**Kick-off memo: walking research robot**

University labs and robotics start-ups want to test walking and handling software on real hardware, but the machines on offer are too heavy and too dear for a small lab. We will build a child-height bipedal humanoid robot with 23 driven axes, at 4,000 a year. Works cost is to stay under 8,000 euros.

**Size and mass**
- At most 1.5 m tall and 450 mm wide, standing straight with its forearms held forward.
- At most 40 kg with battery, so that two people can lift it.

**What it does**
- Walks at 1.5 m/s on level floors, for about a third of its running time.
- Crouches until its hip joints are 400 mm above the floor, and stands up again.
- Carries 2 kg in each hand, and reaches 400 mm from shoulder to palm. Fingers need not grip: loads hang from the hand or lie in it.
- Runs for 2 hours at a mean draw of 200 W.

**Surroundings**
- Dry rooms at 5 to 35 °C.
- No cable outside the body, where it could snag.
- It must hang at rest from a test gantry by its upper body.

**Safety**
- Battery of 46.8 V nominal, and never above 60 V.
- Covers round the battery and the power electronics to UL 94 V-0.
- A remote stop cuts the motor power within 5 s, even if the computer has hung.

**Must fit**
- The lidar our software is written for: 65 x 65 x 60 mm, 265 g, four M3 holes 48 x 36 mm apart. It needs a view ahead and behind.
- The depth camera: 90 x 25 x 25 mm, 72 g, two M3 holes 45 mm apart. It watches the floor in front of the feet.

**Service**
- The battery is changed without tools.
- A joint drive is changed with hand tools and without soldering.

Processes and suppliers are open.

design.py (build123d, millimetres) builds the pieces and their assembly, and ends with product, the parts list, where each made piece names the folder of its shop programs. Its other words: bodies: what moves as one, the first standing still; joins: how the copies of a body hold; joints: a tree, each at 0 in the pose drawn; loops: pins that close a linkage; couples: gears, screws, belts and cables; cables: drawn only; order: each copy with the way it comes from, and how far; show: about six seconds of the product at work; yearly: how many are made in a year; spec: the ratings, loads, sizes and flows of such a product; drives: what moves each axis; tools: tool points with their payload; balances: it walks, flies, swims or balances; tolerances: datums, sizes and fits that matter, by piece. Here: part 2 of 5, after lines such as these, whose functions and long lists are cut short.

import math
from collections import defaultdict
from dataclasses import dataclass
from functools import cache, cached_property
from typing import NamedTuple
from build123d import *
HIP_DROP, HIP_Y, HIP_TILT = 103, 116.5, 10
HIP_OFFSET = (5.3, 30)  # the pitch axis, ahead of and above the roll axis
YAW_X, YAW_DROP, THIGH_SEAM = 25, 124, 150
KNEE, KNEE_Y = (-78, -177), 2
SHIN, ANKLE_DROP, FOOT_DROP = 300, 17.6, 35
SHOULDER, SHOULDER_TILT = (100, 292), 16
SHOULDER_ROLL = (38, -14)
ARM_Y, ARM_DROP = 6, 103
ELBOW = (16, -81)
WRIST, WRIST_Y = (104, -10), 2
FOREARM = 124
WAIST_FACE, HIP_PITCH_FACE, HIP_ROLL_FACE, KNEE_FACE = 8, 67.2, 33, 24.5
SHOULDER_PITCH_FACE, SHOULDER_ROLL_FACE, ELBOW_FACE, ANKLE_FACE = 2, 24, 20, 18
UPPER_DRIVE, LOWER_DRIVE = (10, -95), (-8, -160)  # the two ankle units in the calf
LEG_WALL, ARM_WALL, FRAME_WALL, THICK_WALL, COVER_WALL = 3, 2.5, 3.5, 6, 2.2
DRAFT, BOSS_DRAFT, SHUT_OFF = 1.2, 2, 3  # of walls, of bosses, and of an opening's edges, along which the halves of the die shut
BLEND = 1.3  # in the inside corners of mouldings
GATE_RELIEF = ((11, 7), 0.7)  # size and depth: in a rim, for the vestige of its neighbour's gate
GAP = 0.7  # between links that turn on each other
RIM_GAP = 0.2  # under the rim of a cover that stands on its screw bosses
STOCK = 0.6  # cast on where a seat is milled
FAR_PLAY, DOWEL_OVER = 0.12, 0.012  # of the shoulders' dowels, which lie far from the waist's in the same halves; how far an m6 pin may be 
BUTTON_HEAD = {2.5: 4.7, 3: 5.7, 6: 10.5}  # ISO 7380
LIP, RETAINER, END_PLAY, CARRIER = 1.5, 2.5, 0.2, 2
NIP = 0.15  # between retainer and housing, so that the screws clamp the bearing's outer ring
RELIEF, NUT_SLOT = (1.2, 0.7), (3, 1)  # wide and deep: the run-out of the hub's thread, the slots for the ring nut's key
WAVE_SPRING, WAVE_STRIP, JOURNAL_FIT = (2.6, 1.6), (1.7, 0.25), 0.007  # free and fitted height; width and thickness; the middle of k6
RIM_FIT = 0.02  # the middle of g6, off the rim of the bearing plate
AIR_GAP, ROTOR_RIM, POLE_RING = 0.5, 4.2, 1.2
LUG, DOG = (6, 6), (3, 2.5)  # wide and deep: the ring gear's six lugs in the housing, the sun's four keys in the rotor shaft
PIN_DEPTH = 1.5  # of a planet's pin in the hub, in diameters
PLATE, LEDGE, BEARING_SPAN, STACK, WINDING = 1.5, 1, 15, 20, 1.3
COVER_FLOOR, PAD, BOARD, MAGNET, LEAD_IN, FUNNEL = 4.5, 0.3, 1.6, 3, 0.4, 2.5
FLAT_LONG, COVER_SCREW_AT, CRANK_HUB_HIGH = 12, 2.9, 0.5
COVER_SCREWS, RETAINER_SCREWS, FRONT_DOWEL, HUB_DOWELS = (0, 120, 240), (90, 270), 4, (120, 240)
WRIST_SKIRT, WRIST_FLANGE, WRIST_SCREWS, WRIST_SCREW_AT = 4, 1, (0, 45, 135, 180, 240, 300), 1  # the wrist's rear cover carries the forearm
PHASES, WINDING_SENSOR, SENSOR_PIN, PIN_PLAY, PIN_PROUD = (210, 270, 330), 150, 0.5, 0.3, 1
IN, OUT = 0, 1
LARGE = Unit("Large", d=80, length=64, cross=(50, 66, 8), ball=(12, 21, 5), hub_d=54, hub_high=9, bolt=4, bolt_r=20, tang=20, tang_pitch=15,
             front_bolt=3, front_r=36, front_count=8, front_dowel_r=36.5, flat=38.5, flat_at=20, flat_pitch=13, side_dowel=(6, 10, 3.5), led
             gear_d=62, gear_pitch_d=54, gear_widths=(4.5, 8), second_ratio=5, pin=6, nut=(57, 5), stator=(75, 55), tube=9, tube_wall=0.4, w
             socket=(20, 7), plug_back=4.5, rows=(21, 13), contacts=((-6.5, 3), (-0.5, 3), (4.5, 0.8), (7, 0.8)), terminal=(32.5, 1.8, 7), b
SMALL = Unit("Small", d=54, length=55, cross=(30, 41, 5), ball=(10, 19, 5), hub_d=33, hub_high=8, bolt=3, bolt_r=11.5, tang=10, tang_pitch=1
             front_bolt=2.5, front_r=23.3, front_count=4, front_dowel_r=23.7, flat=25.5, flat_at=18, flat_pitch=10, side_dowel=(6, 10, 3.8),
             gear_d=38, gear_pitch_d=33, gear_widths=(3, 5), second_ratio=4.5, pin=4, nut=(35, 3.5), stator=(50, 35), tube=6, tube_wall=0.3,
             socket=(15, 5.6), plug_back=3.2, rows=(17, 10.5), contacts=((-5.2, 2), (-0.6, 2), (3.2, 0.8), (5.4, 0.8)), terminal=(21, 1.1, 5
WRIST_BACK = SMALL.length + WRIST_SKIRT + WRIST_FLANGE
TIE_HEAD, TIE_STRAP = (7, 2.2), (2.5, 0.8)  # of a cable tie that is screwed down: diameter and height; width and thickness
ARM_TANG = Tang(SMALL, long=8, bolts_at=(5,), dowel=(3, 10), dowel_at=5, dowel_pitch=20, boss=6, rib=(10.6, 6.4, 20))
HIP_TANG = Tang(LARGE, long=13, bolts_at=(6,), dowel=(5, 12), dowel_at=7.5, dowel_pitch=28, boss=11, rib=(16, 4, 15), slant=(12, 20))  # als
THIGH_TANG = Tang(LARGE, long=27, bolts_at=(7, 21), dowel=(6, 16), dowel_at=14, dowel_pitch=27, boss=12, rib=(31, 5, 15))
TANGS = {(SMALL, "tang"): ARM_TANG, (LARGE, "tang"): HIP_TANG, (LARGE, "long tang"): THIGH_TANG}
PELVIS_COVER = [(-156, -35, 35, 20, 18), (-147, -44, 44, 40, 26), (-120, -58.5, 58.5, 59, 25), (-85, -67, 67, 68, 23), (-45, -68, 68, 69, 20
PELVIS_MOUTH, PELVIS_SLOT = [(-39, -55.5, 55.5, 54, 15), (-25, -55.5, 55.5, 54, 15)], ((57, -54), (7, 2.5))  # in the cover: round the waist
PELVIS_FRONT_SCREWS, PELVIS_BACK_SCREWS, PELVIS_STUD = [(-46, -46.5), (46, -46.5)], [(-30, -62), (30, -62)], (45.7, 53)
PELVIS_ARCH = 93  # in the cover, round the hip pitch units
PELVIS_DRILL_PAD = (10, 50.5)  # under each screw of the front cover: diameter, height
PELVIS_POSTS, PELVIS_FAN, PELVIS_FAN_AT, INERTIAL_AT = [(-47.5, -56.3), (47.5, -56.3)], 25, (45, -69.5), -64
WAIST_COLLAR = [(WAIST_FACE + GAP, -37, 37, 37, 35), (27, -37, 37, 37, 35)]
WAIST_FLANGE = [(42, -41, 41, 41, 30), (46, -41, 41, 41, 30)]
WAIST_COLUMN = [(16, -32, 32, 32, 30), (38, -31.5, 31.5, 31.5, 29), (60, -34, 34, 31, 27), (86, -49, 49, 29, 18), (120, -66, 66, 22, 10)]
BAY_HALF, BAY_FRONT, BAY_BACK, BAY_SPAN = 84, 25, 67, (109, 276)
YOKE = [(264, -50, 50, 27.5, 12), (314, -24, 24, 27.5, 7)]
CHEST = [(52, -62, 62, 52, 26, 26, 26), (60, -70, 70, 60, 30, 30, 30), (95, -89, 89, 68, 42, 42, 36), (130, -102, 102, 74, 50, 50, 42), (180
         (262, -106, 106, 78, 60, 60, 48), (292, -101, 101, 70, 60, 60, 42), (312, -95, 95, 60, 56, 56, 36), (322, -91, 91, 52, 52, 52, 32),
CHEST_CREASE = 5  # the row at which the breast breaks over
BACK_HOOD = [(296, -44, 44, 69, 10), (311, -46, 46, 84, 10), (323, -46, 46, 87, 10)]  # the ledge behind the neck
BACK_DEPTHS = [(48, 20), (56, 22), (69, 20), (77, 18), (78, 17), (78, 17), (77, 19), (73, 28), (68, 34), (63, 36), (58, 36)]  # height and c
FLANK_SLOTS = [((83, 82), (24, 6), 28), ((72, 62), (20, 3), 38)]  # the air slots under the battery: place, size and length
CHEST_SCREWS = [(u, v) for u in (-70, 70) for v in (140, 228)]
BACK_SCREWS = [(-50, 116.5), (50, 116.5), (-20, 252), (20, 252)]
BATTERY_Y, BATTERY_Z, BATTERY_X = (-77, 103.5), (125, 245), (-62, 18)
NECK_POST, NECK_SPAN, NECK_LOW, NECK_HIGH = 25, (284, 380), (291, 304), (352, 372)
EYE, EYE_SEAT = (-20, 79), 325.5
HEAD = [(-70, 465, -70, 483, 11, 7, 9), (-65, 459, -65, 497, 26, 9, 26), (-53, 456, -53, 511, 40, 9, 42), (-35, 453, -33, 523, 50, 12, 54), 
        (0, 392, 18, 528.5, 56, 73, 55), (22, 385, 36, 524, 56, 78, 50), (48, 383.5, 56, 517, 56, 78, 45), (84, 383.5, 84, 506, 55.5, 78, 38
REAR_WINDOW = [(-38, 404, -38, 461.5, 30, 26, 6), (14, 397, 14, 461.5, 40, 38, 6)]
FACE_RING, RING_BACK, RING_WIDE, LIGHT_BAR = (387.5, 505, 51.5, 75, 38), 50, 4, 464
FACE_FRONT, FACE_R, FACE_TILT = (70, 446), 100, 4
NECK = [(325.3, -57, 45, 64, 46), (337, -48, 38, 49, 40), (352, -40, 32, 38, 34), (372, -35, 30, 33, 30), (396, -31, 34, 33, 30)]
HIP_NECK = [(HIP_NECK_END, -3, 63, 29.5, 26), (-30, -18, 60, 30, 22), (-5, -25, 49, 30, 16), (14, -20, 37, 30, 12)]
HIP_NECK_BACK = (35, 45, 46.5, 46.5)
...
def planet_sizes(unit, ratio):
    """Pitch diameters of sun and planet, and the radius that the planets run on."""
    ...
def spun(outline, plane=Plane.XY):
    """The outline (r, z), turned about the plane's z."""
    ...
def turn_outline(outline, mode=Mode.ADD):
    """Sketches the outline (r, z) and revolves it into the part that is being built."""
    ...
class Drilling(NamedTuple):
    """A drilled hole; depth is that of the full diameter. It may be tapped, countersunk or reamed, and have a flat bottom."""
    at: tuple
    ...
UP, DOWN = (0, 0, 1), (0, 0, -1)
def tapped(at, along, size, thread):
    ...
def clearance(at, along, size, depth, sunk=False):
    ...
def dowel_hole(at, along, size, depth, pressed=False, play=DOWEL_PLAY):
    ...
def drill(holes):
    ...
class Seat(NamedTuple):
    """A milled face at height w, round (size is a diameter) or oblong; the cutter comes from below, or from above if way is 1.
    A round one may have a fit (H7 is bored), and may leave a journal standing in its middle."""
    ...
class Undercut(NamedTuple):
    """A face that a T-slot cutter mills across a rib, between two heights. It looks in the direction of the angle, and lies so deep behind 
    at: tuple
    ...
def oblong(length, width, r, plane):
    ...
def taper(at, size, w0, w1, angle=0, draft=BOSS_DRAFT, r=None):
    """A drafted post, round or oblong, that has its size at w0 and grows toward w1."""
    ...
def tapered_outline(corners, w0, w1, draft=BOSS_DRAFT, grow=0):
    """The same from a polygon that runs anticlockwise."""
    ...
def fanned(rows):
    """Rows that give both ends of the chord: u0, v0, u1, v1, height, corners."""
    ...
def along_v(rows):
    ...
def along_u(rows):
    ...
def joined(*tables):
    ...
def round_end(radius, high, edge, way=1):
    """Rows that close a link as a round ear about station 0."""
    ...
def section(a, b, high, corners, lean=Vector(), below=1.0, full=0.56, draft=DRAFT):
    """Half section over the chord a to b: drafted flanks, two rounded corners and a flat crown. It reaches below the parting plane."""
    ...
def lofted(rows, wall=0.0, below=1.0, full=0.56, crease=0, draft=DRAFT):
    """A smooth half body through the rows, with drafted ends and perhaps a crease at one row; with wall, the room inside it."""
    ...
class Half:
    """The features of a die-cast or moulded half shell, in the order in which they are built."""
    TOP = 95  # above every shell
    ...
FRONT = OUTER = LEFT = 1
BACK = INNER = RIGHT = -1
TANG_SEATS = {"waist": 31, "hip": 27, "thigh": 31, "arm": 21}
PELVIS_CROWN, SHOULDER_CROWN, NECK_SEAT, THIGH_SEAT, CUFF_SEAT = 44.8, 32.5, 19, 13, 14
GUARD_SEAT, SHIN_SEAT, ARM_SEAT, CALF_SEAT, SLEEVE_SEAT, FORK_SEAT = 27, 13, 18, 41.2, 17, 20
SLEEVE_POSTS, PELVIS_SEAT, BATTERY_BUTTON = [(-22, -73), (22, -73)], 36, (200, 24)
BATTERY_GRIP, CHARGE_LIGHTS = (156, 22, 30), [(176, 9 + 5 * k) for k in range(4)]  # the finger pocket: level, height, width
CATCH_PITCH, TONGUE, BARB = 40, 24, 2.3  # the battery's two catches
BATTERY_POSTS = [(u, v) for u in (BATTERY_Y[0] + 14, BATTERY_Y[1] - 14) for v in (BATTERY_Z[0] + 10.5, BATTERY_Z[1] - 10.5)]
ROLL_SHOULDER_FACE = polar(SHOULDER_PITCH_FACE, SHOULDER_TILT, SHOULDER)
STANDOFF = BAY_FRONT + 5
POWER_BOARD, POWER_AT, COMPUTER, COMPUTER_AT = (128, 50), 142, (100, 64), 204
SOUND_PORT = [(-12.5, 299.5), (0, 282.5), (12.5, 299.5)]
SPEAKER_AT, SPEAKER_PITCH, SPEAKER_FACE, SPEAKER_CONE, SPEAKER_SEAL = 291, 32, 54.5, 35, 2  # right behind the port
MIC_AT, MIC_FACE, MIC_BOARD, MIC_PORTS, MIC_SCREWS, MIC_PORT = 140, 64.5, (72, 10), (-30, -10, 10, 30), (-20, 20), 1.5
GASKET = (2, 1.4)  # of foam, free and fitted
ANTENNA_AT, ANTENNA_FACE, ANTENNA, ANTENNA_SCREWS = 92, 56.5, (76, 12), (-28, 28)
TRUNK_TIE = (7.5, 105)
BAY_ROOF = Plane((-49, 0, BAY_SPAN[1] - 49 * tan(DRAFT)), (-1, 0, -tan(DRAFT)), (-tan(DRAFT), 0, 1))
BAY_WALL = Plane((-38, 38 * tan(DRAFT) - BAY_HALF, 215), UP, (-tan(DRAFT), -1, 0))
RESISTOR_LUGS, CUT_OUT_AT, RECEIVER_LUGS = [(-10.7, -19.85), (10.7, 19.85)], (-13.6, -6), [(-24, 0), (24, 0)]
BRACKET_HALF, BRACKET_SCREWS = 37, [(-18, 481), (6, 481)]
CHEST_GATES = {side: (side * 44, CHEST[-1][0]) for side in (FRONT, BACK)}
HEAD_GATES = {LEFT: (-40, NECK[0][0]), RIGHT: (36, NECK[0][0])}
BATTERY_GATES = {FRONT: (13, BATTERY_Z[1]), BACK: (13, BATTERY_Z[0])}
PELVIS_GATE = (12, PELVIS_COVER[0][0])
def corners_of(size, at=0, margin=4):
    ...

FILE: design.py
@cache
def pelvis_cover(side):
    half = Half(COVER_WALL)
    half.loft(along_v([(v, u0, u1, h if side == FRONT else min(h, 0.3 * h + 41.5), r) for v, u0, u1, h, r in PELVIS_COVER]))
    half.arch((0, -HIP_DROP), 0, -75, 75, PELVIS_ARCH)
    half.opening((0, -HIP_DROP), (154, PELVIS_ARCH), 3)  # the feet of the arch lean
    half.openings.append(lofted(along_v(PELVIS_MOUTH), below=8, draft=SHUT_OFF))
    half.notch((-PELVIS_GATE[0], PELVIS_GATE[1]), *GATE_RELIEF)
    for at in PELVIS_FRONT_SCREWS if side == FRONT else PELVIS_BACK_SCREWS:
        half.plastic_post(at, PELVIS_DRILL_PAD[1] - RIM_GAP, 13) if side == FRONT else half.plastic_seat(at, PELVIS_STUD[1] - RIM_GAP)
    for k in (LEFT, RIGHT) * (side == FRONT):
        (u, v), size = PELVIS_SLOT
        half.well((k * u, v), size, 56, draft=1)
    for k in range(4 * (side == BACK)):  # air for the fan
        half.well((0, PELVIS_FAN_AT[1] + 6 * k - 9), (32, 3), 55, draft=1)
    return half


@cache
def torso_frame(side):
    half, deep = Half(FRAME_WALL), BAY_FRONT if side == FRONT else BAY_BACK
    half.loft(along_v([(v, -BAY_HALF, BAY_HALF, deep, 5) for v in BAY_SPAN]))
    half.loft(along_v(WAIST_COLLAR))
    half.loft(along_v(WAIST_COLUMN))
    half.loft(along_v(YOKE))
    half.studs.append(lofted(along_v(WAIST_FLANGE), below=3))
    for k in (LEFT, RIGHT):
        face, out = (k * ROLL_SHOULDER_FACE[0], ROLL_SHOULDER_FACE[1]), 90 - (90 - SHOULDER_TILT) * k
        half.loft(fanned([(*sum(pair(face, out, along, 62.6), ()), 31.3, 29) for along in (-86, -11)]))
        half.arch(face, out, -15.3, 0, SMALL.d + 0.5)
        half.crown_mount(SMALL, face, out, SHOULDER_CROWN, FAR_PLAY)
    half.tang_clamp(HIP_TANG, (0, WAIST_FACE), 90, TANG_SEATS["waist"] if side == BACK else None, cored=9)
    for v, way in zip(BATTERY_Z, (-1, 1)):  # rails of the battery
        half.boss((0, v + way * 1.4), (2 * BAY_HALF, 2.2), 0, draft=DRAFT)
        if side == BACK:  # backs the rail where the mouth of the bay flares
            half.boss((BAY_HALF - 5, v + way * 3), (24, 3.4), 0, draft=0.8)
    reach = BATTERY_X[1] if side == FRONT else -BATTERY_X[0]
    half.opening((BAY_HALF, sum(BATTERY_Z) / 2), (24, BATTERY_Z[1] - BATTERY_Z[0] + 1 - 2 * reach * tan(DRAFT)), reach + 0.3)
    half.opening((-BAY_HALF, sum(BATTERY_Z) / 2), (20, 30), 8)
    half.opening((0, YOKE[-1][0]), (NECK_POST + 0.6, 20), NECK_POST / 2 + 0.3)
    for at in CHEST_SCREWS:  # in the back they vent the battery
        half.well(at, 3.6 if side == FRONT else 6, deep - 8)
    for v in NECK_LOW:
        half.nut_post((0, v), 3, 12, NECK_POST / 2) if side == FRONT else half.screw_post((0, v), 3, NECK_SEAT, NECK_POST / 2)
    if side == FRONT:
        for at in corners_of(POWER_BOARD, POWER_AT) + corners_of(COMPUTER, COMPUTER_AT):
            half.stud(at, 6, deep - 1, STANDOFF)
            half.holes.append(tapped((*at, STANDOFF), DOWN, 3, 9.5))
        half.stud(TRUNK_TIE, 7, deep - 2.5, STANDOFF)
        half.holes.append(tapped((*TRUNK_TIE, STANDOFF), DOWN, 3, 5.5))
        for at, size in (((0, 92), (30, 16)), ((-31, 270), (8, 12)), ((31, 270), (8, 12))):  # ways of the harnesses
            half.well(at, size, 14)
    else:
        for at in BACK_SCREWS:
            half.stud(at, 7, deep - 1, deep + 3)
            half.holes.append(tapped((*at, deep + 3), DOWN, 3, 7.5))
        for k in (LEFT, RIGHT):
            half.well((k * 38, 184), (46, 100), deep - 6)
            half.studs.append(taper((k * EYE[1], EYE_SEAT - 10), (8, 20), 5 - EYE[0], -2.5, r=1))  # lug of a lifting eye
            half.holes.append(tapped(*eye_seat(k), 5, 9))
        for wall, places in ((BAY_ROOF, [*RESISTOR_LUGS, CUT_OUT_AT]), (BAY_WALL, RECEIVER_LUGS)):
            nx, ny, nz = wall.z_dir
            half.holes += [tapped((y, z, -x), (-ny, -nz, nx), 3, FRAME_WALL + 2) for x, y, z in map(wall.from_local_coords, places)]
    return half


def eye_seat(k):
    """Where a lifting eye stands on its drafted lug, and the way into its thread."""
    return (k * EYE[1], EYE_SEAT + 5 * tan(BOSS_DRAFT), -EYE[0]), (0, -math.cos(math.radians(BOSS_DRAFT)), -math.sin(math.radians(BOSS_DRAFT)))


@cache
def torso_cover(side):
    half = Half(COVER_WALL + 0.3, ("room", "skin") if side == BACK else ())
    half.loft(along_v(CHEST if side == FRONT else joined([row[:3] for row in CHEST], BACK_DEPTHS)), 0.6, crease=CHEST_CREASE * (side == FRONT))
    half.arch((0, 0), 90, 40, 60, 72)
    half.arch((0, 0), 90, 315, 335, 58)
    for k in (LEFT, RIGHT):
        half.arch((k * SHOULDER[0], SHOULDER[1]), 90 - (90 - SHOULDER_TILT) * k, -8, 20, SMALL.d + 1)
    reach = BATTERY_X[1] + 16 if side == FRONT else 3.5 - BATTERY_X[0]  # in front, fingers reach the battery's catches
    half.window((BATTERY_Y[1], sum(BATTERY_Z) / 2), (40, BATTERY_Z[1] - BATTERY_Z[0] + 1.6 - 2 * reach * tan(DRAFT)), reach)
    half.notch(CHEST_GATES[-side], *GATE_RELIEF)
    if side == FRONT:
        for at in CHEST_SCREWS:
            half.plastic_post(at, BAY_FRONT, 14)
        for at in corners_of((SPEAKER_PITCH, SPEAKER_PITCH), SPEAKER_AT, 0):
            half.plastic_post(at, SPEAKER_FACE, 6.5)
        half.wells.append(tapered_outline(SOUND_PORT, 58, half.TOP))
        middle, seal = (0, SPEAKER_AT), SPEAKER_FACE + GASKET[1]  # a ring wall parts the front of the cone from the room behind it
        half.bosses.append(taper(middle, SPEAKER_CONE + 3.2, seal, half.TOP, draft=0.6).cut(taper(middle, SPEAKER_CONE - 0.6, half.TOP + 1, seal - 1, draft=0.6)))
        for degrees in range(45, 360, 90):  # webs tie it to the posts
            half.boss(polar(SPEAKER_CONE / 2 + 2.2, degrees, middle), (2.8, 4), seal + 0.3, degrees, 0.6)
        for u in MIC_PORTS:  # each microphone hears through a duct of its own
            half.boss((u, MIC_AT), 4.4, MIC_FACE + GASKET[1], draft=0.6)
            half.well((u, MIC_AT), MIC_PORT - 0.2, MIC_FACE, draft=0.6)
        for places, level, face in ((MIC_SCREWS, MIC_AT, MIC_FACE), (ANTENNA_SCREWS, ANTENNA_AT, ANTENNA_FACE)):
            for u in places:
                half.plastic_post((u, level), face, 8.5)
    else:
        half.loft(along_v(BACK_HOOD))
        for at in BACK_SCREWS:
            half.plastic_seat(at, BAY_BACK + 3)
        for k in (LEFT, RIGHT):
            half.opening((k * EYE[1], EYE_SEAT - 4), (9, 26), 5.5 - EYE[0])
        for slot in FLANK_SLOTS:
            half.window(*slot)
        for v in (78, 86, 94, 272, 280, 288):  # air in below, out above
            for k in (LEFT, RIGHT):
                half.well((k * 24, v), (38, 3), 52, draft=1)
    return half


@cache
def battery_case(side):
    half, deep = Half(COVER_WALL, ("room",)), BATTERY_X[1] if side == FRONT else -BATTERY_X[0]
    half.loft(along_u([(u, *BATTERY_Z, deep, 5) for u in BATTERY_Y]))
    middle = sum(BATTERY_Z) / 2
    half.opening((BATTERY_Y[0], middle), (12, 24), 5)
    half.notch(BATTERY_GATES[-side], *GATE_RELIEF)
    if side == FRONT:  # two sprung tongues whose barbs catch behind the frame's wall
        barb = BAY_HALF - FRAME_WALL - 0.5
        for v in (middle - CATCH_PITCH / 2, middle + CATCH_PITCH / 2):
            for k in (-1, 1):
                half.well((72, v + k * (TONGUE / 2 + 1)), (52, 2), deep - 4, draft=1)
            half.well((97.5, v), (2.4, TONGUE + 5), deep - 4.5, draft=1)
            sections = ((12, TONGUE - 2, 0, deep - 0.5), (2, TONGUE - 3, 0.1, deep + BARB))
            half.studs.append(Solid.make_loft([Wire.make_rect(length, wide, Plane((barb - length / 2 - back, v, w))) for length, wide, back, w in sections], ruled=True))
    else:
        level, high, wide = BATTERY_GRIP
        half.opening((BATTERY_Y[1], level), (14, high - 3), wide)
        pocket = taper((BATTERY_Y[1], level), (27, high - 0.4), half.TOP + 1, -1, draft=0.5, r=BLEND)
        half.bosses.append(taper((BATTERY_Y[1], level), (31.4, high + 4), -0.5, half.TOP, draft=0.5, r=3.4).cut(pocket))
        half.holes += [Drilling((BATTERY_Y[1], *at), (-1, 0, 0), d, 4) for at, d in [(BATTERY_BUTTON, 16.5), *[(at, 2.5) for at in CHARGE_LIGHTS]]]
    for at in BATTERY_POSTS:
        half.plastic_seat(at, 0) if side == FRONT else half.plastic_post(at, 0, 14)
        if side == BACK:  # cores the root of the post
            half.well(at, 3, deep - 16, draft=1)
    return half


RING_TAPER = ((0, -1), (0.5, 32))  # inset of the light ring's rim at two heights


def face_limit(back=0):
    """The curved front of the face."""
    axis = Plane((FACE_FRONT[0] - FACE_R, FACE_FRONT[1], 0), DOWN, (*polar(1, 90 - FACE_TILT), 0))
    return Solid.make_cylinder(FACE_R - back, 300, axis.offset(-160))


def face_outline(u, inset=0.0, below=9.0):
    chin, brow, wide, *corners = FACE_RING
    return section(Vector(u, chin + inset), Vector(u, brow - inset), wide - inset, [r - inset for r in corners * 2], below=below)


@cache
def head_shell(side):
    half = Half(COVER_WALL, ("bodies",))
    half.bodies.append(lambda wall, below: lofted(fanned(HEAD), wall, below) & face_limit(wall))
    half.loft(along_v(NECK), 0.6)
    half.notches.append(Solid.make_loft([face_outline(RING_BACK + w, inset - 0.04) for inset, w in RING_TAPER], ruled=True))
    chin, brow = ((FACE_FRONT[0] + (v - FACE_FRONT[1]) * tan(FACE_TILT), v) for v in (FACE_RING[0] + 0.6, FACE_RING[1] - 0.8))
    sill = [polar(out, 0, end) for end, out in ((chin, -4), (chin, 1.5), (brow, 1.5), (brow, -4))]  # the mould shuts on it where the open face lies along the pull
    half.openings.append(tapered_outline(sill, 5.5, -2, SHUT_OFF))
    half.openings.append(lofted(fanned(REAR_WINDOW), below=8, draft=SHUT_OFF))  # the lidar looks out behind as well
    half.boss((12, 394.8), (30, 1.6), 0, draft=0.5)
    half.arch((0, 0), 90, 320, 331, 58)
    half.notch(HEAD_GATES[-side], *GATE_RELIEF)
    for v in NECK_HIGH:
        half.plastic_seat((0, v), NECK_POST / 2)
    for at in BRACKET_SCREWS:
        half.plastic_seat(at, BRACKET_HALF)
    return half


# ================================================================ legs
@cache
def hip_link(side):
    """Joins the tang of the hip pitch unit to the barrel round the hip roll unit."""
    half, face = Half(LEG_WALL), HIP_ROLL_FACE - HIP_OFFSET[0]
    if side == FRONT:
        half.barrel((0, 0), LARGE_BARREL, face + LARGE.wall, 3)
        half.loft(along_u(HIP_NECK))
        half.face_mount(LARGE, (0, 0), face)
    else:
        half.barrel((0, 0), LARGE_BARREL, HIP_BACK, 12)
        half.loft(along_u([(*row[:3], high, row[4]) for row, high in zip(HIP_NECK, HIP_NECK_BACK)]))
        half.notch((0, 0), LARGE.d + 0.3, LARGE.length - face + 0.5, draft=1)
    half.tang_clamp(HIP_TANG, (HIP_PITCH_FACE - HIP_Y, HIP_OFFSET[1]), 0, TANG_SEATS["hip"] if side == BACK else None, 12)
    return half


@cache
def upper_thigh(side):
    """The ear on the hip roll unit, and the sleeve round the hip yaw unit."""
    half = Half(LEG_WALL)
    half.loft(along_v(HIP_ROLL_FRONT + round_end(*HIP_EAR) if side == FRONT else HIP_ROLL_BACK))
    half.arch((0, -THIGH_SEAM), 90, -2, 8, LARGE.d + 0.5)
    half.flank_mount(LARGE, (0, -THIGH_SEAM), -90, HIP_ROLL_FRONT[1][2])
    if side == FRONT:
        half.opening((0, 0), (110, -2 * HIP_ROLL_BACK[-1][0] - 1), HIP_ROLL_FACE + LARGE.wall + GAP - YAW_X)
        half.ear(LARGE, HIP_ROLL_FACE + LARGE.hub_high - YAW_X, -90)
        half.thicken(along_v(HIP_ROLL_FRONT + round_end(*HIP_EAR)[:3]), *HIP_ROOT)
    else:
        half.stud((0, HIP_BUMPER_AT[0]), (HIP_BUMPER[0] + 1, HIP_BUMPER[1] + 1), 42, HIP_BUMPER_AT[1])
    for at in SLEEVE_POSTS:
        half.nut_post(at, 4, 10) if side == FRONT else half.screw_post(at, 4, SLEEVE_SEAT)
    return half

@cache
def thigh(side):
    half, axis = Half(LEG_WALL), -side * THIGH_PARTING
    half.loft(fanned([(*chord, high + axis, *corners) for chord, (high, *corners) in zip(THIGH, THIGH_OUTER if side == OUTER else THIGH_INNER)]))
    half.tang_clamp(THIGH_TANG, (0, THIGH_TOP), -90, TANG_SEATS["thigh"] + axis if side == INNER else None, axis=axis, open_end=False, cored=18)
    if side == OUTER:
        half.barrel(KNEE, LARGE_BARREL, KNEE_Y + KNEE_FACE + LARGE.wall + axis, 3)
        half.face_mount(LARGE, KNEE, KNEE_Y + KNEE_FACE + axis, KNEE_LEAD + 90)
        half.nut_post(THIGH_TIE[0], 3, 5.5, THIGH_TIE[1])
    else:
        half.barrel(KNEE, LARGE_BARREL, KNEE_INNER + axis, 1.5)
        half.well(KNEE, LARGE.d + 0.6, 12, draft=DRAFT)
        half.well(polar(LARGE.r + 2, KNEE_LEAD, KNEE), 10, 12)
    for at in THIGH_POSTS:
        half.nut_post(at, 3, 8) if side == OUTER else half.screw_post(at, 3, THIGH_SEAT)
    return half


KNEE_LEAD, ELBOW_LEAD = 45, 120  # where the harness passes the unit on its way to the back
KNEE_PROUD, ELBOW_PROUD = LARGE.length - KNEE_FACE - KNEE_Y - KNEE_INNER - RIM_GAP, SMALL.length - ELBOW_FACE - ELBOW_INNER - RIM_GAP


def cap_nose(unit):
    """The tip of a cap's nose, which stands clear of the link and takes the gate."""
    return 0, unit.r + 8


@cache
def unit_cap(unit):
    """Covers the back of a knee or elbow unit, and the harness that enters there."""
    half, proud = Half(2), KNEE_PROUD if unit is LARGE else ELBOW_PROUD
    high = proud + (14 if unit is LARGE else 8)
    half.barrel((0, 0), unit.r + 3, high, 9 if unit is LARGE else 6)
    half.loft(along_v([(unit.r - 16, -13, 13, high - 0.8, 5), (unit.r, -12, 12, high - 1.2, 6), (cap_nose(unit)[1], -8, 8, high - 4, 6)]))
    for at in unit.rear_bolts:
        half.plastic_seat(at, proud)
    return half


@cache
def shin(side):
    half, drive = Half(LEG_WALL), LOWER_DRIVE if side == OUTER else UPPER_DRIVE
    ear, back = KNEE_FACE + LARGE.wall + GAP if side == OUTER else 50, SMALL.length - ANKLE_FACE
    rows = joined(CALF, CALF_OUTER if side == OUTER else CALF_INNER)
    half.loft(along_v(rows + ([CALF_OUTER_TOP, *round_end(*KNEE_EAR)] if side == OUTER else [CALF_INNER_TOP])))
    half.barrel((0, -SHIN), *ANKLE_EAR)
    half.opening((15.5, GUARD_HEM - 5), (29, 24), 31)  # for the push rods
    half.opening((15.5, GUARD_HEM - 10), (29.4, 14.4), 36)  # blunts the edge above them
    half.opening((0, 0), 2 * (LARGE_BARREL + GAP), ear)
    half.openings.append(tapered_outline([(0, 10), (-50, 10), (-50, -67), (-26, -67), (-13, -41)], ear + 0.2, -8, SHUT_OFF))  # room for the thigh in a full squat
    half.opening((SHIN_SEAM - 1, -28), (18, 10), ear - 0.2)  # blunts the edge at the knee
    half.opening((0, -SHIN - 2), (50, 32), CROSS[1] / 2 + BUSH[4] - STOCK)
    half.boss((0, -SHIN), 18.5, CROSS[1] / 2 - 1)
    half.well((0, -SHIN), BUSH[1] - 1.6, CROSS[1] / 2 - 2)
    half.seats.append(Seat((0, -SHIN), 27, CROSS[1] / 2 + BUSH[4]))
    half.holes.append(Drilling((0, -SHIN, CROSS[1] / 2 + BUSH[4]), UP, BUSH[1], 13, ream=True))
    if side == OUTER:
        half.ear(LARGE, KNEE_FACE + LARGE.hub_high, -90)
        for end, relief in zip((-1, 1), ROD_RELIEFS):  # two posts carry the fuse board
            x, w, z = FUSE_PLANE.from_local_coords((FUSE_BOARD_HOLES[0] / 2, end * FUSE_BOARD_HOLES[1] / 2))
            half.boss(polar(2, -SHIN_SEAM_TILT, (x, z)), (24, 5.6), 0, -SHIN_SEAM_TILT, SHUT_OFF)
            half.seats.append(Seat(polar(4, -SHIN_SEAM_TILT, (x, z)), (8, 16), FUSE_BOARD[0] / 2 + 1, -SHIN_SEAM_TILT, 6))
            half.holes.append(tapped((x, z, w), (*polar(-1, -SHIN_SEAM_TILT), 0), 3, 7.5))
            half.undercuts.append(Undercut((x, z), -SHIN_SEAM_TILT, *relief))
        for at in KNEE_RIBS:
            half.boss(at, KNEE_RIB, KNEE_FACE + LARGE.hub_high - 0.5)
        half.thicken(along_v(rows[7:]), *CALF_ROOT, CALF_WALL)
    half.thicken(along_v(rows[5:] + ([CALF_OUTER_TOP, *round_end(*KNEE_EAR)[:3]] if side == OUTER else [CALF_INNER_TOP])), *KNEE_ROOT)
    half.thicken(along_v(rows[:6]), *ANKLE_ROOT, CALF_WALL)
    half.boss(*ANKLE_BULKHEAD, 0.5)
    half.boss(polar(ANKLE_WEB[0] / 2 + 1, 180, SHIN_POSTS[1]), ANKLE_WEB, 1.5)
    front = lofted(along_v([(v, u1 - 9, u1 + 9, high - LEG_WALL - 0.6, 1.5) for v, _, u1, high, *_ in rows[4:]]), below=6, draft=SHUT_OFF)
    half.openings += front.cut(*half.bosses).solids()  # toward the shin guard, between the posts and the thick wall
    half.notch((SHIN_SEAM - 8, GUARD_POSTS[0][1] - 3), (17, 22), GUARD_TAB / 2 + 0.6)
    half.saddles(SMALL, UPPER_DRIVE if side == OUTER else LOWER_DRIVE, ANKLE_FACE, UPPER_SADDLE_RIBS if side == OUTER else LOWER_SADDLE_RIBS)
    if side == INNER:
        half.boss((LOWER_DRIVE[0] - 3, UPPER_DRIVE[1] - 22), (16, 46), back + 0.4)
    for at in circle_of(SMALL.rear_r, 3, 60, drive):  # these screws only draw the unit on its pads: its dowels in the other half locate it
        half.boss(at, 10, back - STOCK)
        half.well(at, BUTTON_HEAD[3] + 1.3, CALF_SEAT)
        half.seats.append(Seat(at, 12, back, cutter=8))
        half.holes.append(clearance((*at, back), UP, 3, CALF_SEAT - back + 0.5))
    for posts, seat, end in ((GUARD_POSTS, GUARD_SEAT, GUARD_TAB / 2), (SHIN_POSTS, SHIN_SEAT, 0)):
        for at in posts:
            half.nut_post(at, 3, 8, end) if side == OUTER else half.screw_post(at, 3, seat, end)
    for at in SHIN_DOWELS:
        half.dowel_post(at, 4, 6.6, side == OUTER)
    return half


GUARD_TAB, FOOT_BALL = 2, polar(CRANK, -LEVER_DIP, (0, ANKLE_DROP))
GUARD_PLANE = Plane((SHIN_SEAM, 0, 0), (0, 1, 0), (math.cos(math.radians(SHIN_SEAM_TILT)), 0, -math.sin(math.radians(SHIN_SEAM_TILT))))
FUSE_PLANE = Plane(GUARD_PLANE.from_local_coords((0, *FUSE_BOARD_AT)), GUARD_PLANE.x_dir, GUARD_PLANE.z_dir)


@cache
def shin_guard():
    half, knee = Half(COVER_WALL), GUARD_PLANE.to_local_coords(Vector())
    half.loft(along_v(SHIN_GUARD))
    half.openings.append(Solid.make_cylinder(LARGE_BARREL + 5, 120, Plane(knee - Vector(60, 0, 0), DOWN, (1, 0, 0))))
    for k in (LEFT, RIGHT):  # the push rods come out beside the tongue
        half.opening((k * (GUARD_TONGUE / 2 + 20), GUARD_HEM - 25), (40, 50), 26)
    half.opening((0, SHIN_GUARD[0][0]), (40, 16), 12)
    for x, z in GUARD_POSTS:  # tabs, held between the calf's posts
        at = GUARD_PLANE.to_local_coords(Vector(x, 0, z))
        tab = taper((0, at.Y), (GUARD_TAB - 0.16, 10), at.Z - 5, half.TOP, draft=0.5, r=0.5)
        half.bosses.append(tab)
        half.lugs.append(tab.split(Plane.XY, Keep.BOTTOM))
        half.holes.append(clearance((GUARD_TAB / 2, at.Y, at.Z), (-1, 0, 0), 3, 3))
    return half


FOOT_GATE = max(FOOT_OUTLINE, key=lambda row: row[1])  # of the cover, where it is widest


def foot_rows(heights):
    return along_u([(u, -wide, wide, high, r, r, tall) for (u, wide), (high, r, tall) in zip(FOOT_OUTLINE, heights)])


@cache
def foot_frame():
    half, roll = Half(LEG_WALL), FOOT_DROP - SOLE
    for rows in FOOT_SPINE:
        half.loft(along_u(rows))
    half.studs.append(lofted(foot_rows([(FOOT_PLATE - RIM_GAP, 0.8, 0.8)] * len(FOOT_OUTLINE)), below=2))
    for at in FOOT_SCREWS:
        half.stud(at, 8, 1, FOOT_PLATE)
    half.well(FOOT_GATE, GATE_RELIEF[0], FOOT_PLATE - GATE_RELIEF[1])
    half.boss((15, 0), (7, 13), roll - 7)
    for k in (LEFT, RIGHT):  # cheeks of the sleeve
        half.boss((FOOT_BALL[0], k * (TOWER - 1.5)), (16, 7), roll + FOOT_BALL[1] - 8.5)
    half.seats.append(Seat((0, 0), (CROSS[0] + 2 * BUSH[4] + 0.1, 42), roll - 12, way=1))
    half.seats += [Seat((CRANK, k * (TOWER + 6)), (34, 12), roll + FOOT_BALL[1] - 12, way=1) for k in (LEFT, RIGHT)]
    half.holes.append(Drilling((-26, 0, roll), (1, 0, 0), PIN_BORE, 47, ream=True))
    half.holes.append(Drilling((FOOT_BALL[0], TOWER, roll + FOOT_BALL[1]), (0, -1, 0), SLEEVE[0], 2 * TOWER + 1, ream=True))
    half.holes += [clearance((*at, FOOT_PLATE), DOWN, 3, 5) for at in FOOT_SCREWS]
    return half


@cache
def foot_cover():
    half = Half(COVER_WALL)
    half.loft(foot_rows(FOOT_HEIGHTS))
    half.wells.append(taper((0, 0), FOOT_MOUTH, 14, half.TOP, r=14))
    saddle = Face(oblong(FOOT_MOUTH[0], 60, 16, Plane((0, 40, FOOT_MOUTH_RIM + 30), (1, 0, 0), (0, -1, 0))))  # blunts the edges beside the ankle
    half.wells.append(Solid.extrude(saddle, (0, -80, 0)))
    for at in FOOT_SCREWS:
        half.plastic_post(at, 0, 14)
    return half


# ================================================================ arms
@cache
def shoulder_link(side):
    """Joins the tang of the shoulder pitch unit to the barrel round the shoulder roll unit."""
    half = Half(ARM_WALL)
    if side == FRONT:
        half.barrel(SHOULDER_ROLL, SMALL_BARREL, SHOULDER_ROLL_FACE + SMALL.wall, 2.5)
        half.loft(along_u(SHOULDER_NECK))
        half.face_mount(SMALL, SHOULDER_ROLL, SHOULDER_ROLL_FACE)
    else:
        half.barrel(SHOULDER_ROLL, SMALL_BARREL, SHOULDER_BACK, 5)
        half.loft(along_u([(*row[:3], high, row[4]) for row, high in zip(SHOULDER_NECK, SHOULDER_NECK_BACK)]))
        half.notch(SHOULDER_ROLL, SMALL.d + 0.3, SMALL.length - SHOULDER_ROLL_FACE + 0.5, draft=1)
        r, tip = JOURNAL / 2, FORK_BEARING_AT + LARGE.ball[2] - 0.2  # the journal of the fork's back ear is cast hollow and with its lead-in
        half.studs.append(spun([(0, SHOULDER_BACK - 1), (r + STOCK + 0.2, SHOULDER_BACK - 1), (r + STOCK, tip - 1), (r - 0.4, tip), (0, tip)], Plane((*SHOULDER_ROLL, 0))))
        half.notch(SHOULDER_ROLL, 5.6, tip - ARM_WALL)
        half.seats.append(Seat(SHOULDER_ROLL, JOURNAL + 12, SHOULDER_BACK + 0.15, cutter=6, way=1, fit="js7", journal=JOURNAL))
    d, degrees, heights = BARREL_HOLES
    half.holes.append(Drilling((*polar(SMALL_BARREL, degrees, SHOULDER_ROLL), heights[side]), (*polar(-1, degrees), 0), d, ARM_WALL + 1))
    half.tang_clamp(ARM_TANG, (SHOULDER_PITCH_FACE, 0), 0, TANG_SEATS["arm"] if side == BACK else None)
    return half


@cache
def shoulder_fork(side):
    """The ears on the shoulder roll unit, and the sleeve round the shoulder yaw unit."""
    half = Half(ARM_WALL)
    heights, ear = (SHOULDER_LINK_FRONT, SHOULDER_EAR) if side == FRONT else (SHOULDER_LINK_BACK, SHOULDER_BACK_EAR)
    half.loft(along_v(joined(SHOULDER_LINK, heights) + round_end(*ear)))
    half.openings.append(tapered_outline(SHOULDER_FORK, GAP + (SHOULDER_ROLL_FACE + SMALL.wall if side == FRONT else SHOULDER_BACK), -8, SHUT_OFF))
    half.opening(*FORK_WINDOW)
    half.arch((ARM_Y, -ARM_DROP), 90, 0, 15, SMALL.d + 0.9)
    half.flank_mount(SMALL, (ARM_Y, -ARM_DROP), -90, SHOULDER_LINK[0][2] - ARM_Y)
    half.boss(polar(3, 0, FORK_POST), (14, 7.6), 0, draft=0.8)  # the tie bolt's post grows out of the flank
    if side == FRONT:
        half.ear(SMALL, SHOULDER_ROLL_FACE + SMALL.hub_high, -90)
        half.thicken(along_v(joined(SHOULDER_LINK, heights) + round_end(*ear)[:3]), *FORK_ROOT)
        half.arch((ARM_Y, -ARM_DROP), 90, 31, SMALL.length + 0.5, SMALL.d + 0.7)
        half.holes.append(tapped((*FORK_POST, 0), UP, 4, 11.5))
    else:
        r, mouth, floor = LARGE.ball[1] / 2, SHOULDER_BACK + GAP, FORK_BEARING_AT + LARGE.ball[2]  # the floor of the seat touches only the outer ring
        half.boss((0, 0), 2 * r + 6, mouth - 0.5)
        half.notches.append(spun([(0, mouth - 1), (r + 1.4, mouth - 1), (r - STOCK, mouth + 1), (r - STOCK - 0.15, floor - 0.4), (r - 1.8, floor - 0.4), (r - 2.5, floor + 0.3), (0, floor + 0.3)]))
        half.seats.append(Seat((0, 0), 2 * r, floor, cutter=10, fit="H7"))
        half.screw_post(FORK_POST, 4, FORK_SEAT)
    return half


@cache
def upper_arm(side):
    half = Half(ARM_WALL)
    low, high = (polar(along, 90 - BUMPER_TILT, BUMPER_AT) for along in (-17, 40))
    half.loft(along_v(joined(UPPER_ARM, UPPER_ARM_OUTER if side == OUTER else UPPER_ARM_INNER)), facet=[low, (low[0] + 3, ELBOW[1] + 12), (60, ELBOW[1] + 9), (60, high[1]), high])
    half.arch((0, 0), 90, -GAP, 10, SMALL.d + 1.2)
    half.tang_clamp(ARM_TANG, (0, 0), -90, TANG_SEATS["arm"] if side == INNER else None, open_end=False)
    if side == OUTER:
        half.barrel(ELBOW, SMALL_BARREL, ELBOW_FACE + SMALL.wall, 2.5)
        half.face_mount(SMALL, ELBOW, ELBOW_FACE, ELBOW_LEAD + 90)
        half.nut_post(UPPER_ARM_POST, 3, 8)
        half.nut_post(UPPER_ARM_TIE[0], 3, 5.5, UPPER_ARM_TIE[1])
        half.boss([(a + b) / 2 for a, b in zip(UPPER_ARM_POST, UPPER_ARM_TIE[0])], 5, UPPER_ARM_TIE[1] + 1.5)  # a web between the two
    else:
        half.barrel(ELBOW, SMALL_BARREL, ELBOW_INNER, 1.2)
        half.well(ELBOW, SMALL.d + 0.6, 20, draft=DRAFT)
        half.well(polar(SMALL.r + 1.5, ELBOW_LEAD, ELBOW), 8, 20)
        half.screw_post(UPPER_ARM_POST, 3, ARM_SEAT)
    return half


@cache
def elbow_link(side):
    """The ear on the elbow unit, and the socket for the back of the wrist unit."""
    half, back = Half(ARM_WALL), (WRIST[0] - WRIST_BACK, WRIST[1])
    half.loft(along_u(ELBOW_PLATE + round_end(*ELBOW_EAR, -1) if side == OUTER else ELBOW_BODY))
    half.arch(back, 0, -GAP, 25, SMALL.d + 0.6)
    half.tang_clamp(ARM_TANG, back, 180, TANG_SEATS["arm"] if side == INNER else None, open_end=False)
    if side == OUTER:
        half.opening((-8, -8), (2 * (ELBOW_BODY[0][0] + 8) - 1, 100), ELBOW_FACE + SMALL.wall + GAP - WRIST_Y)
        half.ear(SMALL, ELBOW_FACE + SMALL.hub_high - WRIST_Y, 0)
        half.thicken(along_u(ELBOW_PLATE + round_end(*ELBOW_EAR, -1)[:3]), *ELBOW_ROOT)
    else:
        half.boss((ELBOW_BODY[0][0] + 3.5, WRIST[1]), (4.4, 22), SMALL.tang + 0.5, draft=1)  # ties the bosses to the end wall
    return half


@cache
def forearm(side):
    half = Half(2)
    half.loft(along_u(FOREARM_ROWS))
    half.tang_clamp(ARM_TANG, (0, 0), 0, TANG_SEATS["arm"] if side == INNER else None)
    half.opening((FOREARM, 0), (14, HAND_CORE[0] + 0.4), HAND_CORE[1] / 2 + 0.2)
    for along in HAND_BOLTS:
        at, end = (FOREARM + along, 0), HAND_CORE[1] / 2
        half.nut_post(at, 3, 8, end) if side == OUTER else half.screw_post(at, 3, CUFF_SEAT, end)
    return half


# ================================================================ pieces of the joint units
def housing_outline(u, mount):
    c, front, back, floor = LEAD_IN, -RETAINER, -u.length - WRIST_SKIRT * (mount == "wrist"), u.plate_front - PLATE
    bearing, gear, stator = u.cross[1] / 2, u.gear_d / 2, u.stator[0] / 2
    return [(u.r - c, front), (u.r, front - c), (u.r, back + c), (u.r - c, back), (stator + c, back), (stator, back + c), (stator, u.stack_front), (stator - 1, u.stack_front),
            (stator - 1, floor - LEDGE), (gear - 1.5, floor - LEDGE), (gear - 1.5, floor), (gear, floor), (gear, u.cross_back - c), (gear + c, u.cross_back), (bearing, u.cross_back),
            (bearing, front - c), (bearing + c, front)]


FLATS = {"face": (), "wrist": (), "crown": (90, 270), "flank": (0, 90, 180, 270)}


def cover_screws(u, wrist):
    """Size, length, height and angles of the screws round the rear cover."""
    return (3, 8, WRIST_SCREW_AT - u.length, WRIST_SCREWS) if wrist else (2, 5, COVER_SCREW_AT - u.length, COVER_SCREWS)


def ledge_step(u):
    """From the axis to where the ledges of a crown housing begin."""
    return u.ledge[0] - u.dowel[0] / 2 - 1.8


def housing_holes(u, mount):
    size, _, z, angles = cover_screws(u, mount == "wrist")
    holes = [tapped((*at, -RETAINER), DOWN, u.front_bolt, 3.5 * u.front_bolt) for at in u.front_bolts] + [clearance((*polar(u.r, a), z), (*polar(-1, a), 0), size, 3, True) for a in angles]
    if FLATS[mount]:
        holes += [tapped((x * u.flat_pitch / 2, y * u.flat, -u.flat_at), (0, -y, 0), u.bolt, 9.5) for x in (-1, 1) for y in (-1, 1)]
    if mount == "face":
        holes += [dowel_hole((*at, -RETAINER), DOWN, FRONT_DOWEL, 7, True) for at in circle_of(u.front_dowel_r, 2)]
        holes += [tapped((*polar(u.front_dowel_r, a), -RETAINER), DOWN, 2, 6.5) for a in RETAINER_SCREWS]
    if mount == "flank":
        holes += [dowel_hole((k * u.flat, 0, -u.flat_at), (-k, 0, 0), u.side_dowel[0], u.flat - u.gear_d / 2 + 1, True) for k in (-1, 1)]
    if mount == "crown":
        holes += [dowel_hole((k * u.ledge[0], u.ledge[1], -u.dowel_at), (0, -1, 0), u.dowel[0], 2 * u.ledge[1] + 1, True) for k in (-1, 1)]
    return holes


@cache
def make_housing(u, mount):
    """Its link holds it by the front "face", by two flats under the "crown" of each half, by four flats between their "flank"s, or at the "wrist" by the rear cover."""
    with BuildPart() as housing:
        turn_outline(housing_outline(u, mount))
        for degrees in FLATS[mount]:
            with Locations((*polar(u.flat + 2, degrees), -u.flat_at)):
                Box(4, u.d, FLAT_LONG, rotation=(0, 0, degrees), mode=Mode.SUBTRACT)
        for side in (1, -1) * (mount == "crown"):
            with BuildSketch(Plane.XZ.offset(side * u.ledge[1])):
                with Locations(*[(k * (ledge_step(u) + u.r / 2), -u.flat_at) for k in (-1, 1)]):
                    RectangleRounded(u.r, FLAT_LONG, 3.5)
            extrude(amount=side * u.r, mode=Mode.SUBTRACT)
        with BuildSketch(Plane.XY.offset(u.cross_back)):
            with Locations(*u.lugs):
                Circle(LUG[0] / 2)
        extrude(amount=-LUG[1] - 0.5, mode=Mode.SUBTRACT)
        drill(housing_holes(u, mount))
    return housing.part


def retainer_outline(u):
    lip, pilot = sum(u.cross[:2]) / 4 + 0.75, u.cross[1] / 2 + 0.04
    return [(lip, 0), (u.r - LEAD_IN, 0), (u.r, -LEAD_IN), (u.r, NIP - RETAINER), (pilot, NIP - RETAINER), (pilot, -LIP), (lip, -LIP)]


def retainer_holes(u):
    return ([clearance((*at, 0), DOWN, u.front_bolt, RETAINER + 0.5, True) for at in u.front_bolts] + [clearance((*polar(u.front_dowel_r, a), 0), DOWN, 2, RETAINER + 0.5, True) for a in RETAINER_SCREWS]
            + [dowel_hole((*at, 0), DOWN, FRONT_DOWEL, RETAINER + 1) for at in circle_of(u.front_dowel_r, 2)])


@cache
def make_retainer(u):
    with BuildPart() as retainer:
        turn_outline(retainer_outline(u))
        drill(retainer_holes(u))
    return retainer.part


def hub_top(u, kind):
    return TANGS[u, kind].long if (u, kind) in TANGS else CRANK_HUB_HIGH if kind == "crank" else u.hub_high


def hub_outline(u, kind):
    c, top, seat, bore = LEAD_IN, hub_top(u, kind), u.cross[0] / 2, u.tube / 2 + 0.025
    front, back = u.cross_back + RELIEF[0] / 2, u.cross_back - RELIEF[0] / 2
    groove = [(seat, front), (seat - RELIEF[1], front), (seat - RELIEF[1], back), (seat, back)]
    return [(bore + 1, top), (u.hub_d / 2 - c, top), (u.hub_d / 2, top - c), (u.hub_d / 2, -LIP), (seat, -LIP), *groove, (seat, u.hub_back + c), (seat - c, u.hub_back),
            (bore + c, u.hub_back), (bore, u.hub_back + c), (bore, top - 1)]


def tang_holes(tang, face=0, way=1, degrees=90):
    """Bolts clamp a tang; two dowels in each flat take its bending moment. It stands on the face at that height, and points that way."""
    u, (d, length) = tang.unit, tang.dowel
    return ([clearance((*at, face + way * along), (*polar(-1, degrees), 0), u.bolt, 2 * u.tang + 0.5) for along in tang.bolts_at for at in pair((0, 0), degrees, u.tang, u.tang_pitch)]
            + [dowel_hole((*at, face + way * tang.dowel_at), (*polar(-1, a), 0), d, length / 2 + 1.2, True) for a in (degrees, degrees + 180) for at in pair((0, 0), a, u.tang, tang.dowel_pitch)])


def tang_slant(tang):
    """Both ends (x, z) of the cut across a tang's corner, clear of the metal."""
    begin, degrees = tang.slant
    return [polar(along, degrees, (-begin, tang.long)) for along in (3, -tang.unit.hub_d / 3)]


def hub_holes(u, kind):
    pins = [Drilling((*at, u.hub_back), UP, u.pin, PIN_DEPTH * u.pin + 1, ream=True) for at in u.pins]
    if (u, kind) in TANGS:
        return pins + tang_holes(TANGS[u, kind])
    if kind == "crank":
        return pins + [tapped((*at, CRANK_HUB_HIGH), DOWN, u.bolt, 7.5) for at in u.hub_bolts]
    return (pins + [tapped((*at, u.hub_high), DOWN, u.bolt, u.bolt + 5.5) for at in u.hub_bolts]
            + [dowel_hole((*polar(u.bolt_r, a), u.hub_high), DOWN, u.dowel[0], u.dowel[1] - u.bolt + 0.7, True) for a in HUB_DOWELS])


def ring_nut_outline(u):
    c, bore, outer = LEAD_IN, u.cross[0] / 2, u.nut[0] / 2
    return [(bore, u.cross_back), (outer - 0.2, u.cross_back), (outer, u.cross_back - 0.2), (outer, u.hub_back + c), (outer - c, u.hub_back), (bore, u.hub_back)]


@cache
def make_ring_nut(u):
    """Clamps the output bearing's inner ring against the shoulder of the hub."""
    with BuildPart() as nut:
        turn_outline(ring_nut_outline(u))
        with BuildSketch(Plane.XY.offset(u.hub_back)):
            Rectangle(u.d, NUT_SLOT[0])
        extrude(amount=NUT_SLOT[1], mode=Mode.SUBTRACT)
    return nut.part


def cut_tang(tang, z, degrees=90):
    u = tang.unit
    with Locations(*[(*at, z) for at in circle_of(u.tang + u.r, 2, degrees)]):
        Box(u.d, u.d, tang.long, mode=Mode.SUBTRACT)


@cache
def make_hub(u, kind):
    """The output and second planet carrier: a "flange" with a bolt circle, a "tang" or "long tang" with two flats, or the short flange of a "crank"."""
    with BuildPart() as hub:
        turn_outline(hub_outline(u, kind))
        if tang := TANGS.get((u, kind)):
            cut_tang(tang, tang.long / 2)
        if tang and tang.slant:
            high, low = tang_slant(tang)
            with BuildSketch(Plane.XZ):
                Polygon(high, (low[0], high[1]), low, align=None)
            extrude(amount=u.r, both=True, mode=Mode.SUBTRACT)
        if kind == "flange":  # the harness leaves sideways
            with BuildSketch(Plane.XY.offset(u.hub_high)):
                with Locations((u.r / 2, 0)):
                    SlotCenterToCenter(u.r, u.cable + 1)
            extrude(amount=-(u.cable + 2), mode=Mode.SUBTRACT)
        drill(hub_holes(u, kind))
    return hub.part


def bearing_plate_outline(u):
    c, front, back, seat, wide, rim = LEAD_IN, u.plate_front, u.boss_back, u.ball[1] / 2, u.ball[2], u.gear_d / 2 - RIM_FIT / 2
    return [(seat + c, front), (rim, front), (rim, front - PLATE + c), (rim - c, front - PLATE), (seat + 2, front - PLATE), (seat + 2, back), (seat + c, back), (seat, back + c),
            (seat, back + wide + WAVE_SPRING[1]), (seat - 0.8, back + wide + WAVE_SPRING[1]), (seat - 0.8, front - wide), (seat, front - wide), (seat, front - c)]


@cache
def make_bearing_plate(u):
    with BuildPart() as plate:
        turn_outline(bearing_plate_outline(u))
    return plate.part


def rotor_shaft_outline(u):
    c, front, back, nose, journal, seat, bore = 0.3, u.first_front - END_PLAY, u.boss_back - 7.3, u.nose_d / 2, u.ball[0] / 2 + JOURNAL_FIT / 2, u.seat_d / 2, u.tube / 2 + 0.3
    return [(bore, front), (nose - c, front), (nose, front - c), (nose, u.plate_front - 0.1), (journal - 0.1, u.plate_front - 0.1), (journal, u.plate_front - 0.1 - c), (journal, u.boss_back), (journal + 1.2, u.boss_back),
            (journal + 1.2, u.boss_back - 0.8), (seat + 1, u.boss_back - 0.8), (seat + 1, u.boss_back - 2), (seat, u.boss_back - 2), (seat, back + c), (seat - c, back), (bore, back)]


@cache
def make_rotor_shaft(u):
    with BuildPart() as shaft:
        turn_outline(rotor_shaft_outline(u))
        with BuildSketch(Plane.XY.offset(u.first_front - END_PLAY)):
            for degrees in (0, 90):
                Rectangle(u.seat_d, DOG[0], rotation=degrees)
        extrude(amount=-DOG[1], mode=Mode.SUBTRACT)
    return shaft.part


def rear_cover_outline(u, tang=False):
    c, back, inner, rim, bore = LEAD_IN, -u.length, COVER_FLOOR - u.length, u.stator[0] / 2 - 0.02, u.tube / 2 + 0.5
    seat, end = back - WRIST_SKIRT, -WRIST_BACK - ARM_TANG.long
    plain = [(rim, back), (bore + FUNNEL, back), (bore, back + FUNNEL)]
    flanged = [(rim, seat), (u.r, seat), (u.r, -WRIST_BACK), (u.hub_d / 2, -WRIST_BACK), (u.hub_d / 2, end + c), (u.hub_d / 2 - c, end), (bore + c, end), (bore, end + c)]
    return [(bore, inner), (rim - c, inner), (rim, inner - c), *(flanged if tang else plain)]


def solder_windows(u):
    """The stator's pins are soldered through these from outside, once the cover is shut, and sealed with silicone."""
    return [polar(u.terminal[0], a) for a in (*PHASES, WINDING_SENSOR)]


def rear_cover_holes(u, tang=False):
    inner, (size, length, z, angles) = COVER_FLOOR - u.length, cover_screws(u, tang)
    floor = inner + (WRIST_BACK if tang else u.length)
    return ([tapped((*polar(u.stator[0] / 2, a), z), (*polar(-1, a), 0), size, length - 1.2) for a in angles] + [tapped((*at, inner), DOWN, 2.5, COVER_FLOOR + 1) for at in u.board_screws]
            + [Drilling((*at, inner), DOWN, u.terminal[2], floor + 0.5) for at in solder_windows(u)]
            + (tang_holes(ARM_TANG, -WRIST_BACK, -1, 0) if tang else [tapped((*at, inner), DOWN, 3, COVER_FLOOR + 1) for at in u.rear_bolts]))

@cache
def make_rear_cover(u, tang=False):
    """Closes the unit and cools its board. The wrist's has a long spigot, a flange and a tang, by which that unit is held."""
    with BuildPart() as cover:
        turn_outline(rear_cover_outline(u, tang))
        with BuildSketch(Plane.XY.offset(-u.length)):
            with Locations((0, sum(u.rows) / 2)):
                RectangleRounded(*u.window, 3)
        extrude(amount=COVER_FLOOR, mode=Mode.SUBTRACT)
        if tang:
            cut_tang(ARM_TANG, -WRIST_BACK - ARM_TANG.long / 2, 0)
            with BuildSketch(Plane.XY.offset(-u.length)):
                with Locations((0, u.rows[IN])):
                    RectangleRounded(u.window[0], u.socket[1] + 1, 3)
            extrude(amount=u.length - WRIST_BACK - ARM_TANG.long, mode=Mode.SUBTRACT)
        drill(rear_cover_holes(u, tang))
    return cover.part


TUBE_FRONT, LINER = -3, 0.2  # the tube is precision-drawn, and bonded in a jig that centres its free end


@cache
def make_cable_tube(u):
    with BuildPart() as tube:
        with BuildSketch(Plane.XY.offset(u.magnet_back)):
            Circle(u.tube / 2)
            Circle(u.tube / 2 - u.tube_wall, mode=Mode.SUBTRACT)
        extrude(amount=TUBE_FRONT - u.magnet_back)
    return tube.part


@cache
def make_driver_board(u):
    with BuildPart() as board:
        with BuildSketch():
            Circle(u.board_d / 2)
            Circle(u.tube / 2, mode=Mode.SUBTRACT)
            with Locations(*u.board_screws):
                Circle(2.7 / 2, mode=Mode.SUBTRACT)
            for x, y, d in [(x, y, d) for x, d in u.contacts for y in u.rows] + [(x, y, d + PIN_PLAY) for x, y, d in u.phase_pins + u.sensor_pins]:
                with Locations((x, y)):
                    Circle(d / 2, mode=Mode.SUBTRACT)
        extrude(amount=BOARD)
    return board.part


# ---------------------------------------------------------------- bought parts of the joint units
@cache
def make_ring(bore, outside, z, wide):
    """A magnet ring, or a ring of a ball bearing."""
    with BuildPart() as ring:
        with BuildSketch(Plane.XY.offset(z)):
            Circle(outside / 2)
            Circle(bore / 2, mode=Mode.SUBTRACT)
        extrude(amount=wide)
    return ring.part


def make_rotor_bearing_inner(u):
    return make_ring(u.ball[0], u.ball[0] + 2.9, 0, u.ball[2])


def make_rotor_bearing_outer(u):
    return make_ring(u.ball[0] + 3.1, u.ball[1], 0, u.ball[2])


@cache
def make_ring_gear(u):
    """Serves both stages. Its lugs carry the torque, and its collar reaches to the output bearing, which shuts it in."""
    pitch, outer, front = u.gear_pitch_d / 2, u.gear_d / 2 + 0.03, u.cross_back - END_PLAY
    with BuildPart() as gear:
        turn_outline([(pitch, u.plate_front), (outer, u.plate_front), (outer, front), (outer - 1, front), (outer - 1, u.hub_back), (pitch, u.hub_back)])
        with BuildSketch(Plane.XY.offset(front)):
            with Locations(*u.lugs):
                Circle(LUG[0] / 2 - 0.06)
            Circle(outer - 0.5, mode=Mode.SUBTRACT)
        extrude(amount=END_PLAY - LUG[1])
    return gear.part


def make_rotor_magnet(u):
    return make_ring(2 * u.pole_r - ROTOR_RIM, 2 * u.pole_r + ROTOR_RIM, u.stack_front - STACK - POLE_RING, POLE_RING)


@cache
def make_wave_spring(u):
    """Three waves and a gap. It preloads the rotor's bearings, whose outer rings slide in their seats, and is drawn 0.1 into each face that it presses on."""
    fitted, (wide, thick) = WAVE_SPRING[1], WAVE_STRIP
    r, middle, swing = u.ball[1] / 2 - 0.15 - wide / 2, u.boss_back + u.ball[2] + fitted / 2, (fitted - thick) / 2 + 0.1
    with BuildPart() as spring:
        for degrees in range(5, 360, 10):
            with BuildSketch(Plane((*polar(r, degrees), middle + polar(swing, 3 * degrees)[1]), (*polar(1, degrees), 0), (*polar(1, degrees - 90), 0))):
                Rectangle(wide, thick)
        loft()
    return spring.part


@cache
def make_liner(u, kind):
    """Lines the cable tube and the hub, in which its widened end sticks. The lead lies loose in it, and turns and slides there."""
    thin, wide, back = u.tube / 2 - u.tube_wall - 0.02, u.tube / 2 + 0.045, u.board_back + 0.3
    top = u.hub_high - u.cable - 1.8 if kind == "flange" else hub_top(u, kind)
    with BuildPart() as liner:
        outside = [(thin, back), (thin, TUBE_FRONT + 0.2), (wide, TUBE_FRONT + 2), (wide, top)]
        turn_outline(outside + [(r - LINER, z) for r, z in outside[::-1]])
    return liner.part


def tie_loop(cable):
    """The middle of the cable in a tie whose screw stands on the origin."""
    return TIE_HEAD[0] / 2 + TIE_STRAP[1] + cable / 2, 0, TIE_STRAP[1] + cable / 2


@cache
def make_cable_tie(cable):
    """Screwed down by its head, and drawn tight round a lead that runs along y."""
    (wide, thick), (x, _, z) = TIE_STRAP, tie_loop(cable)
    with BuildPart() as tie:
        Cylinder(TIE_HEAD[0] / 2, TIE_HEAD[1], align=(Align.CENTER, Align.CENTER, Align.MIN))
        with BuildSketch(Plane.XZ):
            Rectangle(x, TIE_HEAD[1], align=(Align.MIN, Align.MIN))
            with Locations((x, z)):
                Circle(cable / 2 + thick - 0.05)
                Circle(cable / 2, mode=Mode.SUBTRACT)
        extrude(amount=wide / 2, both=True)
        Cylinder(1.6, 3 * TIE_HEAD[1], mode=Mode.SUBTRACT)
    return tie.part


def make_output_magnet(u):
    return make_ring(u.tube + 0.05, u.tube + 4, u.magnet_back, MAGNET)


@cache
def make_output_bearing(u, side):
    """A ring of the crossed roller bearing; the rollers are one ridge on the inner ring."""
    pitch, half, middle = sum(u.cross[:2]) / 4, u.cross[2] / 4, (u.cross_back - LIP) / 2
    edge, land = u.cross[side == OUTER] / 2, pitch + 0.25 * side
    track = [(land, middle - half), (land + half, middle), (land, middle + half)] if side == OUTER else [(land, middle - half), (pitch, middle - half), (pitch + half + 0.15, middle), (pitch, middle + half), (land, middle + half)]
    with BuildPart() as ring:
        turn_outline([(edge, u.cross_back), (land, u.cross_back), *track, (land, -LIP), (edge, -LIP)])
    return ring.part


@cache
def make_sun(u, ratio):
    sun, bore, front = planet_sizes(u, ratio / u.second_ratio)[0] / 2, u.nose_d / 2 - 0.015, u.first_front - END_PLAY
    with BuildPart() as gear:
        turn_outline([(bore, front), (sun, front), (sun, u.plate_front + END_PLAY), (u.ball[0] / 2 + 0.6, u.plate_front + END_PLAY), (u.ball[0] / 2 + 0.6, u.plate_front), (bore, u.plate_front)])
        with BuildSketch(Plane.XY.offset(front)):
            for degrees in (0, 90):
                Rectangle(u.nose_d, DOG[0] - 0.05, rotation=degrees)
            Circle(u.tube / 2 + 0.3, mode=Mode.SUBTRACT)
        extrude(amount=END_PLAY - DOG[1])
    return gear.part


@cache
def make_first_stage(u, ratio):
    """Three planets on their carrier, which bears the second sun. It floats on its meshes, clear of the cable tube."""
    _, planet, orbit = planet_sizes(u, ratio / u.second_ratio)
    sun, bore, disc = planet_sizes(u, u.second_ratio)[0] / 2, u.tube / 2 + 0.3, u.gear_pitch_d / 2 - 2
    with BuildPart() as stage:
        turn_outline([(bore, u.hub_back - END_PLAY), (sun, u.hub_back - END_PLAY), (sun, u.first_front + CARRIER), (disc, u.first_front + CARRIER), (disc, u.first_front), (bore, u.first_front)])
        with BuildSketch(Plane.XY.offset(u.first_front)):
            with PolarLocations(orbit, 3):
                Circle(planet / 2 - 0.1)
        extrude(amount=-u.gear_widths[0])
    return stage.part
